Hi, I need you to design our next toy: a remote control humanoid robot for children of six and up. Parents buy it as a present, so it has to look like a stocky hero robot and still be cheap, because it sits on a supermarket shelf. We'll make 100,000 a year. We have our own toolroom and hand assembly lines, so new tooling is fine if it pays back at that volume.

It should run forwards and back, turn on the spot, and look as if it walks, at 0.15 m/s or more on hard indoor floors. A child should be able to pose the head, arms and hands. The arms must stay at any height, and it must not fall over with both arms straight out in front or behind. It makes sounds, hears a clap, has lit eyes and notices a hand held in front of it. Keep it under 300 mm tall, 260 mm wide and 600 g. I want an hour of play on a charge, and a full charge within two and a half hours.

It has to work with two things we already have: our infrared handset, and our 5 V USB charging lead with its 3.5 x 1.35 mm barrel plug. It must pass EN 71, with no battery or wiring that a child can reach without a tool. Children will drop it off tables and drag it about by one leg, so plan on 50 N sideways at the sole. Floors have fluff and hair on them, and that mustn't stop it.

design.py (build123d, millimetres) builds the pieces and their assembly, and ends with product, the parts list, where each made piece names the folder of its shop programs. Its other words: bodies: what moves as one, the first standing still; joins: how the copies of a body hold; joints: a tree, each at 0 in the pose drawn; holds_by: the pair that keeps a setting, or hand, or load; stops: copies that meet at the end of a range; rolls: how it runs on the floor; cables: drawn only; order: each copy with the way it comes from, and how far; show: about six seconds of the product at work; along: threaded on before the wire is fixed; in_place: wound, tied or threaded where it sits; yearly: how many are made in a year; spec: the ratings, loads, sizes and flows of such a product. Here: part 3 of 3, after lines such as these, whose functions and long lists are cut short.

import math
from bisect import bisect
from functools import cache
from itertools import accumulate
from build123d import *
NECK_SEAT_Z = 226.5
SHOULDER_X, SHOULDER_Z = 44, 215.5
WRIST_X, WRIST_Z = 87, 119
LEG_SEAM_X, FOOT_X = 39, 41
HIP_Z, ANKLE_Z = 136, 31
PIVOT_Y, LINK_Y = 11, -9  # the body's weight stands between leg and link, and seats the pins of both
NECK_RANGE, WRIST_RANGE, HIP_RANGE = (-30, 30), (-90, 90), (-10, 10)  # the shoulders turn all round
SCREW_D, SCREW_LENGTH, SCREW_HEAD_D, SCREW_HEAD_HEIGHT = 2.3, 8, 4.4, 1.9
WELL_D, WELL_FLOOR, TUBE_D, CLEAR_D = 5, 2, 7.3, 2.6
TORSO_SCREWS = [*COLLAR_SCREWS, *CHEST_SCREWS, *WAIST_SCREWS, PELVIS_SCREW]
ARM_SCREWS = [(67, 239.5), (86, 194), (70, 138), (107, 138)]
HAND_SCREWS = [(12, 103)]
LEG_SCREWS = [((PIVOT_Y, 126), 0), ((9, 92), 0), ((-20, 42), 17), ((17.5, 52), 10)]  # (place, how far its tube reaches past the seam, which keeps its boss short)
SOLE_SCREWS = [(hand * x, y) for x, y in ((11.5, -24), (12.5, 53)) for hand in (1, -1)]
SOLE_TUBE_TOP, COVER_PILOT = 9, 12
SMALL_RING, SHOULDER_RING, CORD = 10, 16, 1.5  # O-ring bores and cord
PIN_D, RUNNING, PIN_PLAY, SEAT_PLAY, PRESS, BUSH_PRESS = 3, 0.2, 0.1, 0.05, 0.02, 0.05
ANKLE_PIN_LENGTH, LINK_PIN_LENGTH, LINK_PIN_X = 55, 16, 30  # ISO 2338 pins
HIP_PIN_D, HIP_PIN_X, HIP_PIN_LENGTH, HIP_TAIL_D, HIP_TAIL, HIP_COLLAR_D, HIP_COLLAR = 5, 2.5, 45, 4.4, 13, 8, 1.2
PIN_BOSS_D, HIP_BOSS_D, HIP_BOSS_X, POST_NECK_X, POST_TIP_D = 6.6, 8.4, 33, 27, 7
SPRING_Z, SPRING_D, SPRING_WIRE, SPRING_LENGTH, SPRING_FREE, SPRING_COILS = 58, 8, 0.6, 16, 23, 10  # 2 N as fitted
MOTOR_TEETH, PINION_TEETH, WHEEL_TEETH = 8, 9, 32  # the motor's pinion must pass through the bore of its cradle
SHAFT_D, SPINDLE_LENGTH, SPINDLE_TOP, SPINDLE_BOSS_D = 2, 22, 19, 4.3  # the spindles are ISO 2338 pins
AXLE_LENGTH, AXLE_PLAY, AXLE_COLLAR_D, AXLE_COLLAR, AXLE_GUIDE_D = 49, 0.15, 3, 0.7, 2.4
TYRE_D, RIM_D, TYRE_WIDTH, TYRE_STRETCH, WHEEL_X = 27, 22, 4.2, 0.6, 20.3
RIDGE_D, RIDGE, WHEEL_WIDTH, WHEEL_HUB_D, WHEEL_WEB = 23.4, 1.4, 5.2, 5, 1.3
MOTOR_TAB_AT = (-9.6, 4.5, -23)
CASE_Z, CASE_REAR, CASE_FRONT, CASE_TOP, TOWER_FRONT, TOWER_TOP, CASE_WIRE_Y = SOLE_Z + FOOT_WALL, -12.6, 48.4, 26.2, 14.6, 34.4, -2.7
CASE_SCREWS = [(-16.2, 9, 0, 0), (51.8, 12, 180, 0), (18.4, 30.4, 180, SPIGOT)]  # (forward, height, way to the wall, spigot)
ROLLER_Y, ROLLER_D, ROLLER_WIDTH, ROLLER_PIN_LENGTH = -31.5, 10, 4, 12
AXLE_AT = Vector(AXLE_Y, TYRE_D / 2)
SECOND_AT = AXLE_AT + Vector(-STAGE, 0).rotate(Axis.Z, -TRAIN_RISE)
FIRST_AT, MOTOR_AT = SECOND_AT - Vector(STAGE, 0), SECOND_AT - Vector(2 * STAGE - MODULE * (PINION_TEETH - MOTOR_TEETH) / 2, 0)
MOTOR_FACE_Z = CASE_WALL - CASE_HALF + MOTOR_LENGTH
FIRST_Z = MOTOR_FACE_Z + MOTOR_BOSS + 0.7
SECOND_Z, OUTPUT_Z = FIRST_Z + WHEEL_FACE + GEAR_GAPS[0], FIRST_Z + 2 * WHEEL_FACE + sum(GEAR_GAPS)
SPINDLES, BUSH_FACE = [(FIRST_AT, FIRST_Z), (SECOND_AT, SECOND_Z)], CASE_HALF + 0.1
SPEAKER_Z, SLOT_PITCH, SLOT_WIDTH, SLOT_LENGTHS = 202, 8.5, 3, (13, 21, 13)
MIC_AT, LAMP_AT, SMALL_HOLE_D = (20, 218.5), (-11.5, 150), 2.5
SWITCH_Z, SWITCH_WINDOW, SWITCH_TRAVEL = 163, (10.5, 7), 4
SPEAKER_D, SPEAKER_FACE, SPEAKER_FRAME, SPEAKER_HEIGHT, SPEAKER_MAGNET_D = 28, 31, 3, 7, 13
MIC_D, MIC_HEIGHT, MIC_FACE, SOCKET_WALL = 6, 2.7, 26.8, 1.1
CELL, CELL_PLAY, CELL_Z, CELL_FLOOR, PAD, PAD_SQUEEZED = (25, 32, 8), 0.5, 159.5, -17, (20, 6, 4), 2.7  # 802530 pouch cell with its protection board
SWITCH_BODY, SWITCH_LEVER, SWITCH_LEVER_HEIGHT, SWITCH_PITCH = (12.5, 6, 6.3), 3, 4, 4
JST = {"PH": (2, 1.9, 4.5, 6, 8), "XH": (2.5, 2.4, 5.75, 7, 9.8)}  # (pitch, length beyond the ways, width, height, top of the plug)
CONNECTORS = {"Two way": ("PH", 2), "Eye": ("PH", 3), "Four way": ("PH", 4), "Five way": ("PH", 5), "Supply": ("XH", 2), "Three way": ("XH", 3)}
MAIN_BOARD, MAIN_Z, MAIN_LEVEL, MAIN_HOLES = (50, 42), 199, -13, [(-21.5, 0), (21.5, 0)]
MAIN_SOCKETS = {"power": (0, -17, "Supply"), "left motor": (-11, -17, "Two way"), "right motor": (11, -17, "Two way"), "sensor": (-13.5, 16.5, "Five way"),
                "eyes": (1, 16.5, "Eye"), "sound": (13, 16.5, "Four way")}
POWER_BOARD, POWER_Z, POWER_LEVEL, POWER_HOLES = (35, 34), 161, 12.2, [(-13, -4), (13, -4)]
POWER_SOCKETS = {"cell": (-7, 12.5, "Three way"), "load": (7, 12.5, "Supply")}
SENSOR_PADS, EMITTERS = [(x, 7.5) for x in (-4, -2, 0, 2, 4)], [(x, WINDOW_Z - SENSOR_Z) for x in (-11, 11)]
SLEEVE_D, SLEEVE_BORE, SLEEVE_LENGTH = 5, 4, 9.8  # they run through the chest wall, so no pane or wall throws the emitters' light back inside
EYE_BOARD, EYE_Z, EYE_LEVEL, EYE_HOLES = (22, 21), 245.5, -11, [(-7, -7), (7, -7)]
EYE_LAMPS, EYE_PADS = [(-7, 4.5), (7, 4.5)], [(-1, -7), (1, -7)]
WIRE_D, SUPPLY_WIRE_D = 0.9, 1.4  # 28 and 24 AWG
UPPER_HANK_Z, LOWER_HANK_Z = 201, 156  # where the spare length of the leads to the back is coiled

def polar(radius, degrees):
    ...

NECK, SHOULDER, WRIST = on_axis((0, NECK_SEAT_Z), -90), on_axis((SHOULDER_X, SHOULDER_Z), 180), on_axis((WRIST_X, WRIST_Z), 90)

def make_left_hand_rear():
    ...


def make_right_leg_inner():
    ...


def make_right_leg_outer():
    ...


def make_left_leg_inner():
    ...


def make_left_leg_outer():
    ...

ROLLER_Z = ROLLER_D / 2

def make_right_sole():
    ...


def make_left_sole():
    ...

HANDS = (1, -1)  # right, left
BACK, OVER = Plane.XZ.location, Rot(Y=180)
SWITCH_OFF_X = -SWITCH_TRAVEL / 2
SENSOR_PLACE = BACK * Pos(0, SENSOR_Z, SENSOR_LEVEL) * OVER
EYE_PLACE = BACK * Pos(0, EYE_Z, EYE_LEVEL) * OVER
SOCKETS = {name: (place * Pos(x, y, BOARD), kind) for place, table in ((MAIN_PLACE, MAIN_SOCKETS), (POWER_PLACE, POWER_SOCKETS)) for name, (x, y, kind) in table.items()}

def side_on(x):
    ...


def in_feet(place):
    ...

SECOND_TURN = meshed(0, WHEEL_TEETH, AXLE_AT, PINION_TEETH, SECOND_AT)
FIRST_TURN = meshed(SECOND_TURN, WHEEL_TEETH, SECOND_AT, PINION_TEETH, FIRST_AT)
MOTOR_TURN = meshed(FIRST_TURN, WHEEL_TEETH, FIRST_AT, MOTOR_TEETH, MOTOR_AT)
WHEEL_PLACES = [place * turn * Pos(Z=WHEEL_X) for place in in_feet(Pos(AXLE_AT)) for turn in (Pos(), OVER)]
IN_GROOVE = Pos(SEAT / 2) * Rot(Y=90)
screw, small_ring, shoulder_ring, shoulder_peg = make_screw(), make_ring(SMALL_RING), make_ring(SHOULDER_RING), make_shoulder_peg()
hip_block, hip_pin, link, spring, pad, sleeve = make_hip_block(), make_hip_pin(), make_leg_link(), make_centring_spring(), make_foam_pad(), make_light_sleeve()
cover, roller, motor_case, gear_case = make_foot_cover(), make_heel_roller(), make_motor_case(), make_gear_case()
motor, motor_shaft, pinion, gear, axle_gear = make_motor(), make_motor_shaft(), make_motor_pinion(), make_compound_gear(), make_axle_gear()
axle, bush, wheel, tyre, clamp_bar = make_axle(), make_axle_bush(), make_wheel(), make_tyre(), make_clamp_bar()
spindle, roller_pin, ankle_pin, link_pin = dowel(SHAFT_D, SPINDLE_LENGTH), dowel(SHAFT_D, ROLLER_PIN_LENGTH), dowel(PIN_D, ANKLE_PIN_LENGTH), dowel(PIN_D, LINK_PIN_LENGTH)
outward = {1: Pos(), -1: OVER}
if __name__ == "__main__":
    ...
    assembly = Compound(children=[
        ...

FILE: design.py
        BACK * Pos(-WRIST_X) * make_left_hand_rear(),  # Left hand rear-1
        *[BACK * Pos(hand * (WRIST_X + x), z, WELL_FLOOR) * screw for hand in HANDS for x, z in HAND_SCREWS],  # Hand screw
        *[BACK * outward[hand] * WRIST * IN_GROOVE * small_ring for hand in HANDS],  # Wrist ring
        side_on(0) * Pos(0, HIP_Z) * hip_block,  # Hip block-1
        side_on(0) * Pos(0, HIP_Z) * Rot(X=180) * hip_block,  # Hip block-2
        *[side_on(hand * HIP_PIN_X) * Pos(PIVOT_Y, HIP_Z) * outward[hand] * hip_pin for hand in HANDS],  # Hip pin
        side_on(LEG_SEAM_X) * make_right_leg_inner(),  # Right leg inner-1
        side_on(LEG_SEAM_X) * make_right_leg_outer(),  # Right leg outer-1
        side_on(-LEG_SEAM_X) * make_left_leg_inner(),  # Left leg inner-1
        side_on(-LEG_SEAM_X) * make_left_leg_outer(),  # Left leg outer-1
        *[side_on(hand * (LEG_SEAM_X + reach - WELL_FLOOR)) * Pos(*at) * outward[-hand] * screw for hand in HANDS for at, reach in LEG_SCREWS],  # Leg screw
        *[place * link for place in in_feet(Pos(LINK_Y, ANKLE_Z))],  # Leg link
        *[Pos(hand * FOOT_X, LINK_Y, SPRING_Z - SPRING_LENGTH / 2) * spring for hand in HANDS],  # Centring spring
        *[place * ankle_pin for place in in_feet(Pos(PIVOT_Y, ANKLE_Z, -ANKLE_PIN_LENGTH / 2))],  # Ankle pin
        *[place * link_pin for place in in_feet(Pos(LINK_Y, ANKLE_Z, -LINK_PIN_LENGTH / 2)) + [side_on(hand * LINK_PIN_X) * Pos(LINK_Y, HIP_Z) * outward[hand] for hand in HANDS]],  # Link pin
        Pos(FOOT_X) * make_right_sole(),  # Right sole-1
        Pos(-FOOT_X) * make_left_sole(),  # Left sole-1
        *[Pos(hand * FOOT_X) * cover for hand in HANDS],  # Foot cover
        *[Pos(hand * FOOT_X + x, y, SOLE_TUBE_TOP - WELL_FLOOR) * OVER * screw for hand in HANDS for x, y in SOLE_SCREWS],  # Sole screw
        *[place * roller for place in in_feet(Pos(ROLLER_Y, ROLLER_Z))],  # Heel roller
        *[place * roller_pin for place in in_feet(Pos(ROLLER_Y, ROLLER_Z, -ROLLER_PIN_LENGTH / 2))],  # Roller pin
        *[place * motor_case for place in in_feet(Pos())],  # Motor case
        *[place * gear_case for place in in_feet(Pos())],  # Gear case
        *[place * Pos(y, z, -WELL_FLOOR - spigot) * OVER * screw for place in in_feet(Pos()) for y, z, _, spigot in CASE_SCREWS],  # Case screw
        *[place * motor for place in in_feet(Pos(MOTOR_AT) * Pos(Z=MOTOR_FACE_Z))],  # Motor
        *[place * motor_shaft for place in in_feet(Pos(MOTOR_AT) * Pos(Z=MOTOR_FACE_Z))],  # Motor shaft
        *[place * pinion for place in in_feet(Pos(MOTOR_AT) * Pos(Z=FIRST_Z - 0.3) * Rot(Z=MOTOR_TURN))],  # Motor pinion
        *[place * gear for place in in_feet(Pos(FIRST_AT) * Pos(Z=FIRST_Z) * Rot(Z=FIRST_TURN)) + in_feet(Pos(SECOND_AT) * Pos(Z=SECOND_Z) * Rot(Z=SECOND_TURN))],  # Compound gear
        *[place * spindle for at in (FIRST_AT, SECOND_AT) for place in in_feet(Pos(at) * Pos(Z=SPINDLE_TOP - SPINDLE_LENGTH))],  # Spindle
        *[place * axle_gear for place in in_feet(Pos(AXLE_AT) * Pos(Z=OUTPUT_Z))],  # Axle gear
        *[place * axle for place in in_feet(Pos(AXLE_AT) * Pos(Z=-AXLE_LENGTH / 2))],  # Axle
        *[place * turn * Pos(Z=BUSH_FACE) * OVER * bush for place in in_feet(Pos(AXLE_AT)) for turn in (Pos(), OVER)],  # Axle bush
        *[place * wheel for place in WHEEL_PLACES],  # Wheel
        *[place * Pos(Z=WHEEL_WIDTH / 2) * tyre for place in WHEEL_PLACES],  # Tyre
    ])


# ---------------------------------------------------------------- wiring

def spot(place, x=0.0, y=0.0, z=0.0):
    return (place * Pos(x, y, z)).position


def from_plug(name, way):
    """Where a wire leaves its way of a plug, and its direction there."""
    place, kind = SOCKETS[name]
    series, ways = CONNECTORS[kind]
    pitch, *_, top = JST[series]
    return ("torso", spot(place, (way - (ways - 1) / 2) * pitch, 0, top), spot(place, z=1) - place.position)


def into_plug(name, way):
    body, at, heading = from_plug(name, way)
    return (body, at, -heading)


def wire(colour, *points, d=WIRE_D):
    return {"d": d, "finish": f"{colour} plastic", "through": [[body, [round(v, 2) for v in at], [round(v, 2) for v in Vector(heading).normalized()]] for body, at, heading in points]}


def motor_wire(hand, way):
    """From the main board, between the hip block's tubes, down the leg and through the link's slot to a tab of the motor."""
    side, apart = SIDE_NAMES[hand], way - 0.5
    gap, foot, tab = (PIVOT_Y + LINK_Y) / 2, hand * FOOT_X, Vector(MOTOR_TAB_AT)
    level, tab_z, tab_x = HIP_Z + 1.95 - apart, MOTOR_AT.Y - 2 * apart * tab.Y, foot + MOTOR_FACE_Z + tab.Z
    return wire(POLES[way], from_plug(f"{side} motor", way),
                ("torso", (hand * 13.5 + apart * 1.2, -0.5, MAIN_Z - 25), MINUS_Z), ("torso", (hand * (13.5 + apart * 1.2), gap - 0.3, HIP_Z + 9), MINUS_Z),
                ("torso", (hand * 19, gap, level), (hand, 0, 0)), ("torso", (hand * 25.5, gap - 1, level), (hand, 0, 0)),
                (f"{side} leg", (hand * (30 - apart * 1.2), gap - 1, HIP_Z - 4), MINUS_Z), (f"{side} leg", (hand * (33 - apart * 1.2), 0, 95), MINUS_Z),
                (f"{side} leg", (hand * (34 - apart * 1.2), 5, 56), MINUS_Z), (f"{side} foot", (foot + apart * 1.2, CASE_WIRE_Y, TOWER_TOP + 2), MINUS_Z),
                (f"{side} foot", (foot + apart * 1.2, CASE_WIRE_Y, ANKLE_Z - 4), MINUS_Z), (f"{side} foot", (foot - 7, CASE_WIRE_Y - 0.3 - 2 * way, tab_z + 0.5 + 2 * way), (-1, 0, -0.1)),
                (f"{side} foot", (tab_x + 0.2, MOTOR_AT.X + tab.X + 0.7, tab_z), MINUS_X))


def eye_wire(way):
    x = way * 1.2 - 0.6
    return wire(POLES[way], from_plug("eyes", 2 * way), ("torso", (x, -1.5, NECK_SEAT_Z - 7), Z), ("head", (x, -1.5, NECK_SEAT_Z + 4), Z),
                ("head", (x, -5, EYE_Z - 7), Z), ("head", (x, 0, EYE_Z - 2), Y), ("head", spot(EYE_PLACE, *EYE_PADS[1 - way]), Y))


def sensor_wire(way, colour):
    start, top = from_plug("sensor", way), MAIN_Z + MAIN_BOARD[1] / 2 + 2.2
    x, pad = start[1].X, spot(SENSOR_PLACE, *SENSOR_PADS[-1 - way])
    return wire(colour, start, ("torso", (x, 0, top - 3.3), Z), ("torso", (x + 0.5, 3.5, top), (0.3, 1, 0)), ("torso", (pad.X - 2, 14, top), (0.5, 1, 0)), ("torso", pad, Y))


def hank(height, radius, start, sweep, front, rear):
    """The spare length of a lead to the back, coiled about the middle of the torso and clear of the screw bosses: the back lies beside the front while it is plugged in."""
    steps = math.ceil(abs(sweep) / 60)
    turns = [start + sweep * k / steps for k in range(steps + 1)]
    return [("torso", (at.X, front + (rear - front) * k / steps, height + at.Y), (-at.Y * sweep, 0, at.X * sweep)) for k, at in enumerate(polar(radius, turn) for turn in turns)]


def speaker_wire(way):
    return wire(POLES[way], from_plug("sound", way), *hank(UPPER_HANK_Z, 9.5 + 1.1 * way, 20, -660, -3, -6.5),
                ("torso", (6 + 2 * way, -14, SPEAKER_Z + 8.5), MINUS_Y), ("torso", (5 + 4 * way, SPEAKER_FRAME + 0.4 - SPEAKER_FACE, SPEAKER_Z + 9.5 - 2 * way), MINUS_Y))


def microphone_wire(way):
    x = MIC_AT[0] + 2 * way - 1
    return wire(POLES[way], from_plug("sound", 3 - way), *hank(UPPER_HANK_Z, 13.5 + 1.1 * way, 10, -660, -8.5, -12),
                ("torso", (x, -19, MIC_AT[1] - 0.5), MINUS_Y), ("torso", (x, MIC_HEIGHT - MIC_FACE, MIC_AT[1]), MINUS_Y))


def cell_wire(way, colour):
    x, top, end = 2 * way - 2, CELL_Z + CELL[1] / 2, into_plug("cell", way)
    return wire(colour, ("torso", (x - 4, -CELL_FLOOR - CELL[2], top - 3), MINUS_Y), *hank(LOWER_HANK_Z, 9.4 - 1.5 * way, 180, 540, 1.5, -2.5),
                ("torso", (end[1].X, 2.5, top - 10.5), (0, 0.8, 1)), ("torso", (end[1].X, 6.5, top - 5), Z), end, d=SUPPLY_WIRE_D)


def power_wire(way):
    start = from_plug("load", 1 - way)
    return wire(POLES[way], start, ("torso", (start[1].X - 6.5, 4 - 1.6 * way, start[1].Z + 1), (-1, 0, 0.3)), ("torso", (-20 - 1.5 * way, -3, start[1].Z + 14), (0, -0.2, 1)),
                *hank(UPPER_HANK_Z, 17 + 1.5 * way, 170, -230, -5, -7), into_plug("power", way), d=SUPPLY_WIRE_D)


def copies(piece, *numbers):
    return [f"{piece}-{n}" for n in numbers]


def share(piece, count, k):
    """The copies of a piece that belong to the k-th side, count to a side."""
    return copies(piece, *range(k * count + 1, (k + 1) * count + 1))


def put(names, way, travel=60):
    return {"put": [names] if isinstance(names, str) else names, "from": way, "travel": travel}


SIDE_NAMES, POLES = {1: "right", -1: "left"}, ("red", "black")
X, Y, Z, MINUS_X, MINUS_Y, MINUS_Z = [1, 0, 0], [0, 1, 0], [0, 0, 1], [-1, 0, 0], [0, -1, 0], [0, 0, -1]
RATIO, STRIDE = WHEEL_TEETH ** 3 / (MOTOR_TEETH * PINION_TEETH ** 2), round(2 * (HIP_Z - ANKLE_Z) * math.sin(math.radians(HIP_RANGE[1])), 1)
SOCKET_COPIES = {name: f"{kind} socket-{[n for n in SOCKETS if SOCKETS[n][1] == kind].index(name) + 1}" for name, (_, kind) in SOCKETS.items()}
PLUG_COPIES = {name: copy.replace("socket", "plug") for name, copy in SOCKET_COPIES.items()}

def limbs(k, hand):
    """Bodies, joins, joints and order of one side's arm, leg and foot."""
    side, n, x = SIDE_NAMES[hand], k + 1, hand * FOOT_X
    name = side.title()
    arm_front, arm_rear, hand_front, hand_rear, inner, outer = (f"{name} {part}-1" for part in ("arm front", "arm rear", "hand front", "hand rear", "leg inner", "leg outer"))
    (first, second), spindles = copies("Compound gear", n, n + 2), copies("Spindle", n, n + 2)
    wheels, tyres, bushes = (share(piece, 2, k) for piece in ("Wheel", "Tyre", "Axle bush"))
    cases, sole, (lower_pin, upper_pin) = [f"Gear case-{n}", f"Motor case-{n}"], f"{name} sole-1", copies("Link pin", n, n + 2)
    out, inward = [hand, 0, 0], [-hand, 0, 0]

    def hinge(joint, on, moves, at, axis=X, **more):
        return {"name": f"{side} {joint}", "type": "hinge", "on": on if on == "torso" else f"{side} {on}", "moves": f"{side} {moves}", "at": list(at), "axis": axis, **more}

    def mesh(follows, drive, between, pinion=PINION_TEETH):
        return {"follows": f"{side} {follows}", "drive": f"{side} {drive}", "ratio": -WHEEL_TEETH / pinion, "between": between}

    return {
        "bodies": {f"{side} {body}": members for body, members in {
            "arm": [arm_front, arm_rear, *share("Arm screw", len(ARM_SCREWS), k), f"Shoulder peg-{n}", f"Shoulder ring-{n}"],
            "hand": [hand_front, hand_rear, f"Hand screw-{n}", f"Wrist ring-{n}"],
            "leg": [inner, outer, *share("Leg screw", len(LEG_SCREWS), k), f"Centring spring-{n}"],
            "link": [f"Leg link-{n}"],
            "foot": [sole, *(f"{piece}-{n}" for piece in ("Foot cover", "Motor case", "Gear case", "Motor", "Ankle pin", "Link pin", "Roller pin")),
                     *bushes, *spindles, *share("Sole screw", len(SOLE_SCREWS), k), *share("Case screw", len(CASE_SCREWS), k)],
            "axle": [f"Axle-{n}", f"Axle gear-{n}", *wheels, *tyres],
            "second gear": [second], "first gear": [first],
            "rotor": [f"Motor shaft-{n}", f"Motor pinion-{n}"], "roller": [f"Heel roller-{n}"]}.items()},
        "joins": [[a, b, "press"] for a, b in [(f"Motor pinion-{n}", f"Motor shaft-{n}"), *((part, f"Axle-{n}") for part in (f"Axle gear-{n}", *wheels)), *zip(tyres, wheels),
                                                *zip(bushes, cases), (lower_pin, cases[1]), *((pin, f"Hip block-{n}") for pin in (f"Hip pin-{n}", upper_pin))]],
        "joints": [
            hinge("shoulder", "torso", "arm", (hand * SHOULDER_X, 0, SHOULDER_Z), holds_by=[f"Shoulder ring-{n}", "Torso front-1"]),
            hinge("wrist", "arm", "hand", (hand * WRIST_X, 0, WRIST_Z), Z, range=list(WRIST_RANGE), holds_by=[f"Wrist ring-{n}", arm_front]),
            hinge("hip", "torso", "leg", (hand * HIP_BOSS_X, PIVOT_Y, HIP_Z), range=list(HIP_RANGE)),
            hinge("ankle", "leg", "foot", (x, PIVOT_Y, ANKLE_Z)),  # ankle and link swing only as far as the hip takes them
            hinge("link", "torso", "link", (x, LINK_Y, HIP_Z)),
            hinge("axle", "foot", "axle", (x, AXLE_AT.X, AXLE_AT.Y)),
            hinge("second gear", "foot", "second gear", (x, SECOND_AT.X, SECOND_AT.Y)),
            hinge("first gear", "foot", "first gear", (x, FIRST_AT.X, FIRST_AT.Y)),
            hinge("rotor", "foot", "rotor", (x, MOTOR_AT.X, MOTOR_AT.Y)),
            hinge("roller", "foot", "roller", (x, ROLLER_Y, ROLLER_Z))],
        "stops": [*({"joint": f"{side} wrist", "at": hand * at, "between": pair} for at, pair in zip(WRIST_RANGE, ([hand_front, arm_front], [hand_rear, arm_rear]))),
                  *({"joint": f"{side} hip", "at": at, "between": [inner, f"Hip block-{n}"]} for at in HIP_RANGE)],
        "loops": [{"between": [f"{side} link", f"{side} foot"], "at": [x, LINK_Y, ANKLE_Z], "axis": X}],
        "couples": [mesh("second gear", "axle", [second, f"Axle gear-{n}"]), mesh("first gear", "second gear", [first, second]),
                    mesh("rotor", "first gear", [f"Motor pinion-{n}", first], MOTOR_TEETH)],
        "springs": [{"copy": f"Centring spring-{n}", "from": [f"{side} leg", [x, LINK_Y, SPRING_Z - SPRING_LENGTH / 2]], "to": [f"{side} link", [x, LINK_Y, SPRING_Z + SPRING_LENGTH / 2]], "window": True}],
        # 0.9 mN m rated at the motor, and 2.2 locked at 0.9 A, through 50.6 to 1 at 70 per cent; the toy glides at nearly the motor's no-load speed
        "drives": [{"joint": f"{side} axle", "by": [f"Motor-{n}", f"Motor shaft-{n}"], "rated": 0.032, "peak": 0.078, "speed": round(9000 * 6 / RATIO)}],
        "order": [
            {"group": f"{side} motor", "steps": [{"put": [f"Motor-{n}", f"Motor shaft-{n}"]}, put(f"Motor pinion-{n}", X, 15)]},
            {"group": f"{side} axle", "steps": [{"put": [f"Axle-{n}"]}, put(f"Axle gear-{n}", X, 20)]},
            *({"group": f"{side} wheel {w + 1}", "steps": [{"put": [wheels[w]]}, {"put": [tyres[w]], "in_place": "opened"}]} for w in (0, 1)),
            {"group": f"{side} link", "steps": [{"put": [f"Leg link-{n}"]}, put(f"Centring spring-{n}", X, 15)]},
            {"group": f"{side} drive", "steps": [
                {"put": [cases[1]]}, put(bushes[1], MINUS_X, 10), put(spindles, X), put(lower_pin, X), put(f"@{side} motor", X), put(first, X), put(second, X), put(f"@{side} axle", X),
                put(f"@{side} link", X), put(cases[0], X), put(share("Case screw", len(CASE_SCREWS), k), MINUS_X, 30),
                put(bushes[0], X, 15), put(f"@{side} wheel 1", X, 20), put(f"@{side} wheel 2", MINUS_X, 20)]},
            {"group": f"{side} roller", "steps": [{"put": [f"Heel roller-{n}"]}, put(f"Roller pin-{n}", X, 15)]},
            {"group": f"{side} leg", "steps": [
                {"put": [sole]}, put(f"@{side} roller", Z, 25), put(f"@{side} drive", Z, 30), put(f"Foot cover-{n}", Z, 140),
                put(share("Sole screw", len(SOLE_SCREWS), k), MINUS_Z, 20), put(f"Ankle pin-{n}", out), put(inner, inward, 70), put(f"Hip block-{n}", inward, 45),
                put(f"Hip pin-{n}", out), put(upper_pin, out, 30), put(outer, out, 70), put(share("Leg screw", len(LEG_SCREWS), k), inward, 40)]},
            {"group": f"{side} hand", "steps": [{"put": [hand_front]}, put(hand_rear, MINUS_Y, 20), put(f"Hand screw-{n}", MINUS_Y, 20), {"put": [f"Wrist ring-{n}"], "in_place": "opened"}]},
            {"group": f"{side} peg", "steps": [{"put": [f"Shoulder peg-{n}"]}, {"put": [f"Shoulder ring-{n}"], "in_place": "opened"}]},
            {"group": f"{side} arm", "steps": [{"put": [arm_front]}, put(f"@{side} hand", MINUS_Y, 30), put(f"@{side} peg", MINUS_Y, 30), put(arm_rear, MINUS_Y, 30),
                                               put(share("Arm screw", len(ARM_SCREWS), k), MINUS_Y, 40)]}],
    }


def walked(right, left, seconds):
    turn, swing = -math.degrees(STRIDE / (TYRE_D / 2)), (right - left) * HIP_RANGE[1]
    return {"move": {"roll": STRIDE * (right + left) / 2, "right axle": round(turn * right), "left axle": round(turn * left), "right hip": swing, "left hip": -swing}, "seconds": seconds}


RIGHT, LEFT = (limbs(k, hand) for k, hand in enumerate(HANDS))
WHITE, GREY, BLACK, IVORY = "#f4f4f2 plastic", "dark grey plastic", "black plastic", "#ece6d4 plastic"
MADE = {
    **dict.fromkeys([f"{link} {half}" for link in ("Torso", "Head", "Right arm", "Left arm", "Right hand", "Left hand") for half in ("front", "rear")], ("ABS", WHITE)),
    **dict.fromkeys([f"{link} {half}" for link in ("Right leg", "Left leg") for half in ("inner", "outer")], ("ABS", WHITE)),
    **dict.fromkeys(["Right sole", "Left sole", "Wheel", "Clamp bar", "Motor case", "Gear case"], ("ABS", WHITE)), "Hip block": ("ABS", GREY),
    **dict.fromkeys(["Shoulder peg", "Leg link", "Heel roller", "Compound gear", "Axle gear", "Axle bush"], ("acetal (POM)", IVORY)),
    **dict.fromkeys(["Main board", "Power board", "Sensor board", "Eye board"], ("FR4", "green plastic")),
    "Foot cover": ("ABS", "#1f68d8 plastic"), "Switch slider": ("ABS", "#d8352c plastic"), "Visor": ("PC", "#16305c plastic"), "Chest window": ("PC", "#2a1418 plastic"),
    "Tyre": ("TPE", "grey rubber"), "Foam pad": ("foam", "black rubber"), "Axle": ("cold-heading steel C10C", "zinc steel"), "Hip pin": ("bolt steel 23MnB4", "zinc steel"),
    "Centring spring": ("stainless steel 304", "stainless steel")}
MOTOR = "130 size brushed DC motor 3.7 V 1.5 W, 0.9 mN m rated, wound for 9000 rpm at no load, with 100 nF suppression capacitor"
SWITCH = "slide switch SPDT 3 A, 4 mm travel, with detents"
AMPS = {"PH": 2, "XH": 3}

product = {
    "name": "Remote-controlled humanoid toy robot",
    "yearly": 100000,
    "pieces": {
        **{name: {"folder": name.lower().replace(" ", "_"), "material": material, "finish": finish} for name, (material, finish) in MADE.items()},
        **{f"{where} screw": {"bought": f"TAPPING {SCREW_D}x{SCREW_LENGTH}"} for where in
           ("Torso", "Sensor board", "Main board", "Power board", "Speaker", "Cell", "Eye board", "Head", "Arm", "Hand", "Leg", "Sole", "Case")},
        **{f"{where} ring": {"bought": f"ORING {bore}x{CORD}", "material": "rubber NBR"} for where, bore in (("Neck", SMALL_RING), ("Wrist", SMALL_RING), ("Shoulder", SHOULDER_RING))},
        **{name: {"bought": f"ISO2338 {d}x{length}"} for name, d, length in
           (("Spindle", SHAFT_D, SPINDLE_LENGTH), ("Roller pin", SHAFT_D, ROLLER_PIN_LENGTH), ("Ankle pin", PIN_D, ANKLE_PIN_LENGTH), ("Link pin", PIN_D, LINK_PIN_LENGTH))},
        **{f"{kind} socket": {"bought": f"JST B{ways}B-{series} connector header, {AMPS[series]} A", "material": "PA6", "finish": IVORY, "grams": round(0.05 * AMPS[series] * ways, 2)}
           for kind, (series, ways) in CONNECTORS.items()},
        **{f"{kind} plug": {"bought": f"JST {series} connector housing, {ways} ways, with crimp contacts", "material": "PA6", "finish": WHITE, "grams": round(0.03 * AMPS[series] * ways, 2)}
           for kind, (series, ways) in CONNECTORS.items()},
        "Motor": {"bought": MOTOR, "material": "steel", "finish": "zinc steel", "grams": 16},
        "Motor shaft": {"bought": MOTOR, "material": "steel", "finish": "steel", "grams": 0.8},
        "Motor pinion": {"bought": "motor pinion, 8 teeth, module 0.5, profile shift 0.4, bore 1.95, for a 2 mm shaft", "material": "acetal (POM)", "finish": IVORY, "grams": 0.06},
        "Power switch": {"bought": SWITCH, "material": "steel", "finish": "zinc steel", "grams": 0.9},
        "Switch lever": {"bought": SWITCH, "material": "PA6", "finish": BLACK, "grams": 0.1},
        "Charging jack": {"bought": "DC jack 3.5 x 1.35, upright, for boards", "material": "PBT-GF30", "finish": BLACK, "grams": 0.8},
        "Speaker": {"bought": "speaker 28 mm, 8 ohm 0.5 W", "material": "steel", "finish": "light grey plastic", "grams": 5},
        "Microphone": {"bought": "electret microphone capsule 6 x 2.7", "material": "aluminium", "finish": BLACK, "grams": 0.2},
        "Light sleeve": {"bought": f"black PVC sleeving, {SLEEVE_BORE} inside and {SLEEVE_D} outside, cut to {SLEEVE_LENGTH}", "material": "PVC", "finish": BLACK, "grams": 0.07},
        "Cell": {"bought": "lithium polymer battery 802530, 3.7 V 0.5 Ah, 10 C discharge, with 3 A protection circuit and thermistor", "material": "aluminium", "finish": "aluminium", "grams": 12}},
    "bodies": {"torso": ["Torso front-1"],
               "head": ["Head front-1", "Head rear-1", "Visor-1", "Eye board-1", "Neck ring-1", *copies("Eye board screw", 1, 2), *copies("Head screw", 1, 2, 3)],
               "slider": ["Switch lever-1", "Switch slider-1"], **RIGHT["bodies"], **LEFT["bodies"]},
    "joins": [["Chest window-1", "Torso front-1", "glue"], ["Visor-1", "Head front-1", "glue"], ["Microphone-1", "Torso rear-1", "glue"],
              ["Foam pad-1", "Speaker-1", "glue"], ["Foam pad-2", "Cell-1", "glue"], *([sleeve, "Sensor board-1", "glue"] for sleeve in copies("Light sleeve", 1, 2)),
              ["Power switch-1", "Power board-1", "solder"], ["Charging jack-1", "Power board-1", "solder"],
              *([copy, "Main board-1" if name in MAIN_SOCKETS else "Power board-1", "solder"] for name, copy in SOCKET_COPIES.items()),
              # The plugs are held by their contacts and detents, and pull out by hand
              *([PLUG_COPIES[name], copy, "press"] for name, copy in SOCKET_COPIES.items()), *RIGHT["joins"], *LEFT["joins"]],
    "joints": [{"name": "neck", "type": "hinge", "on": "torso", "moves": "head", "at": [0, 0, NECK_SEAT_Z], "axis": Z, "range": list(NECK_RANGE), "holds_by": ["Neck ring-1", "Torso front-1"]},
               {"name": "switch", "type": "slide", "on": "torso", "moves": "slider", "at": [SWITCH_OFF_X, -POWER_LEVEL - SWITCH_BODY[2], SWITCH_Z], "axis": X, "range": [0, SWITCH_TRAVEL],
                "holds_by": ["Switch lever-1", "Power switch-1"]}, *RIGHT["joints"], *LEFT["joints"]],
    "stops": [*({"joint": "neck", "at": at, "between": [f"Head {half}-1", f"Torso {half}-1"]} for at, half in zip(NECK_RANGE, ("rear", "front"))),
              *({"joint": "switch", "at": at, "between": ["Switch lever-1", "Power switch-1"]} for at in (0, SWITCH_TRAVEL)), *RIGHT["stops"], *LEFT["stops"]],
    **{key: RIGHT[key] + LEFT[key] for key in ("loops", "couples", "springs", "drives")},
    # Each axle has two whole tyres, side by side; to turn, the axles run against each other
    "rolls": {"along": Y, "wheels": [["right axle", "Tyre-1", "Tyre-2"], ["left axle", "Tyre-3", "Tyre-4"], ["right roller", "Heel roller-1"], ["left roller", "Heel roller-2"]]},
    # Rails: 5 V, 0.28 A from the jack, through a 0.5 A resettable fuse and a 5 V clamp diode, to the charger on the power board, which feeds the cell and reads its thermistor (three wires);
    #        3.7 V, 1.2 A rated and 2.2 A peak, from the cell (5 A) through a 1.5 A resettable fuse and the slide switch, which cuts the drives, to the main board (two wires);
    #        plugs, switch and wires of this rail bear 3 A. The charger reaches the cell through the switch's off contact alone, so the toy never runs while it is charged.
    # Left and right motor: one 1.5 A channel each of the MX1508 bridge, by a pair through hip, leg and ankle; a locked motor draws 0.9 A from a full cell. The controller
    #        reads a shunt under each channel and stops a stalled motor; each motor also has a 0.4 A resettable fuse of its own, and the tyres slip at 0.4 A.
    # Speaker (PAM8302 amplifier) and microphone (analogue input): a pair each, in one four-way plug. Eye lamps: a transistor on a controller output, by a pair through the neck.
    # Sensor board (infrared receiver and two emitters): supply, ground, receiver output and a drive for each emitter (five wires).
    # The handset, the charging lead and the controller's program are left out
    "cables": [*(motor_wire(hand, way) for hand in HANDS for way in (0, 1)), *(run(way) for run in (eye_wire, speaker_wire, microphone_wire, power_wire) for way in (0, 1)),
               *(sensor_wire(*pair) for pair in enumerate(("red", "white", "yellow", "green", "black"))), *(cell_wire(*pair) for pair in enumerate(("red", "black", "yellow")))],
    # Each plug comes crimped to its leads, which are laid in before a shell or case is closed; the back is plugged in while it lies beside the front, the cell last
    "order": [
        *RIGHT["order"], *LEFT["order"],
        {"group": "head", "steps": [{"put": ["Head front-1"]}, put("Visor-1", MINUS_Y, 35), put("Eye board-1", MINUS_Y, 30), put(copies("Eye board screw", 1, 2), MINUS_Y, 30),
                                    put("Head rear-1", MINUS_Y, 30), put(copies("Head screw", 1, 2, 3), MINUS_Y, 35), {"put": ["Neck ring-1"], "in_place": "opened"}]},
        {"group": "main board", "steps": [{"put": ["Main board-1"]}, put([SOCKET_COPIES[name] for name in MAIN_SOCKETS], MINUS_Y, 10)]},
        {"group": "power board", "steps": [{"put": ["Power board-1"]}, put([SOCKET_COPIES[name] for name in POWER_SOCKETS], Y, 10), put(["Power switch-1", "Switch lever-1"], MINUS_Y, 10),
                                           put("Charging jack-1", MINUS_Y, 10)]},
        {"group": "sensor board", "steps": [{"put": ["Sensor board-1"]}, put(copies("Light sleeve", 1, 2), Y, 10)]},
        {"group": "back", "steps": [{"put": ["Torso rear-1"]}, put(["Speaker-1", "Microphone-1"], Y, 40), put("Foam pad-1", Y, 40), put("Clamp bar-1", Y, 40), put(copies("Speaker screw", 1, 2), Y, 40),
                                    put("Switch slider-1", Y, 40), put("@power board", Y, 40), put(copies("Power board screw", 1, 2), Y, 40), put([PLUG_COPIES[name] for name in POWER_SOCKETS], Y, 20)]},
        {"put": ["Torso front-1"]}, put("Chest window-1", MINUS_Y, 45), put("@sensor board", MINUS_Y, 40), put(copies("Sensor board screw", 1, 2), MINUS_Y, 40),
        put("Cell-1", MINUS_Y, 30), put("Foam pad-2", MINUS_Y, 30), put("Clamp bar-2", MINUS_Y, 30), put(copies("Cell screw", 1, 2), MINUS_Y, 30),
        put("@main board", MINUS_Y, 30), put(copies("Main board screw", 1, 2), MINUS_Y, 30),
        *(put(f"@{group}", MINUS_Y, 50) for group in ("head", "right arm", "left arm", "right leg", "left leg")),
        put([PLUG_COPIES[name] for name in MAIN_SOCKETS], MINUS_Y, 20), put("@back", MINUS_Y, 50), put(copies("Torso screw", *range(1, len(TORSO_SCREWS) + 1)), MINUS_Y, 45)],
    "show": [
        {"move": {"right shoulder": 100, "left shoulder": 45}, "seconds": 0.8},
        {"move": {"right wrist": WRIST_RANGE[1], "left wrist": WRIST_RANGE[0], "neck": NECK_RANGE[1]}, "seconds": 0.6},
        {"move": {"switch": SWITCH_TRAVEL}, "seconds": 0.3}, {"light": True, "seconds": 0.2},
        *(walked(*step) for step in ((2, 1, 0.35), (4, 5, 0.7), (8, 7, 0.7), (9, 9, 0.35))), walked(11, 11, 0.5), walked(7, 7, 1)],  # the waiting foot rolls on at half pace
    "spec": {"size": [None, None, 270], "grams": 450, "volts": 3.7, "watts": 1.8, "run_hours": 1, "use": "toy, indoor"},
}
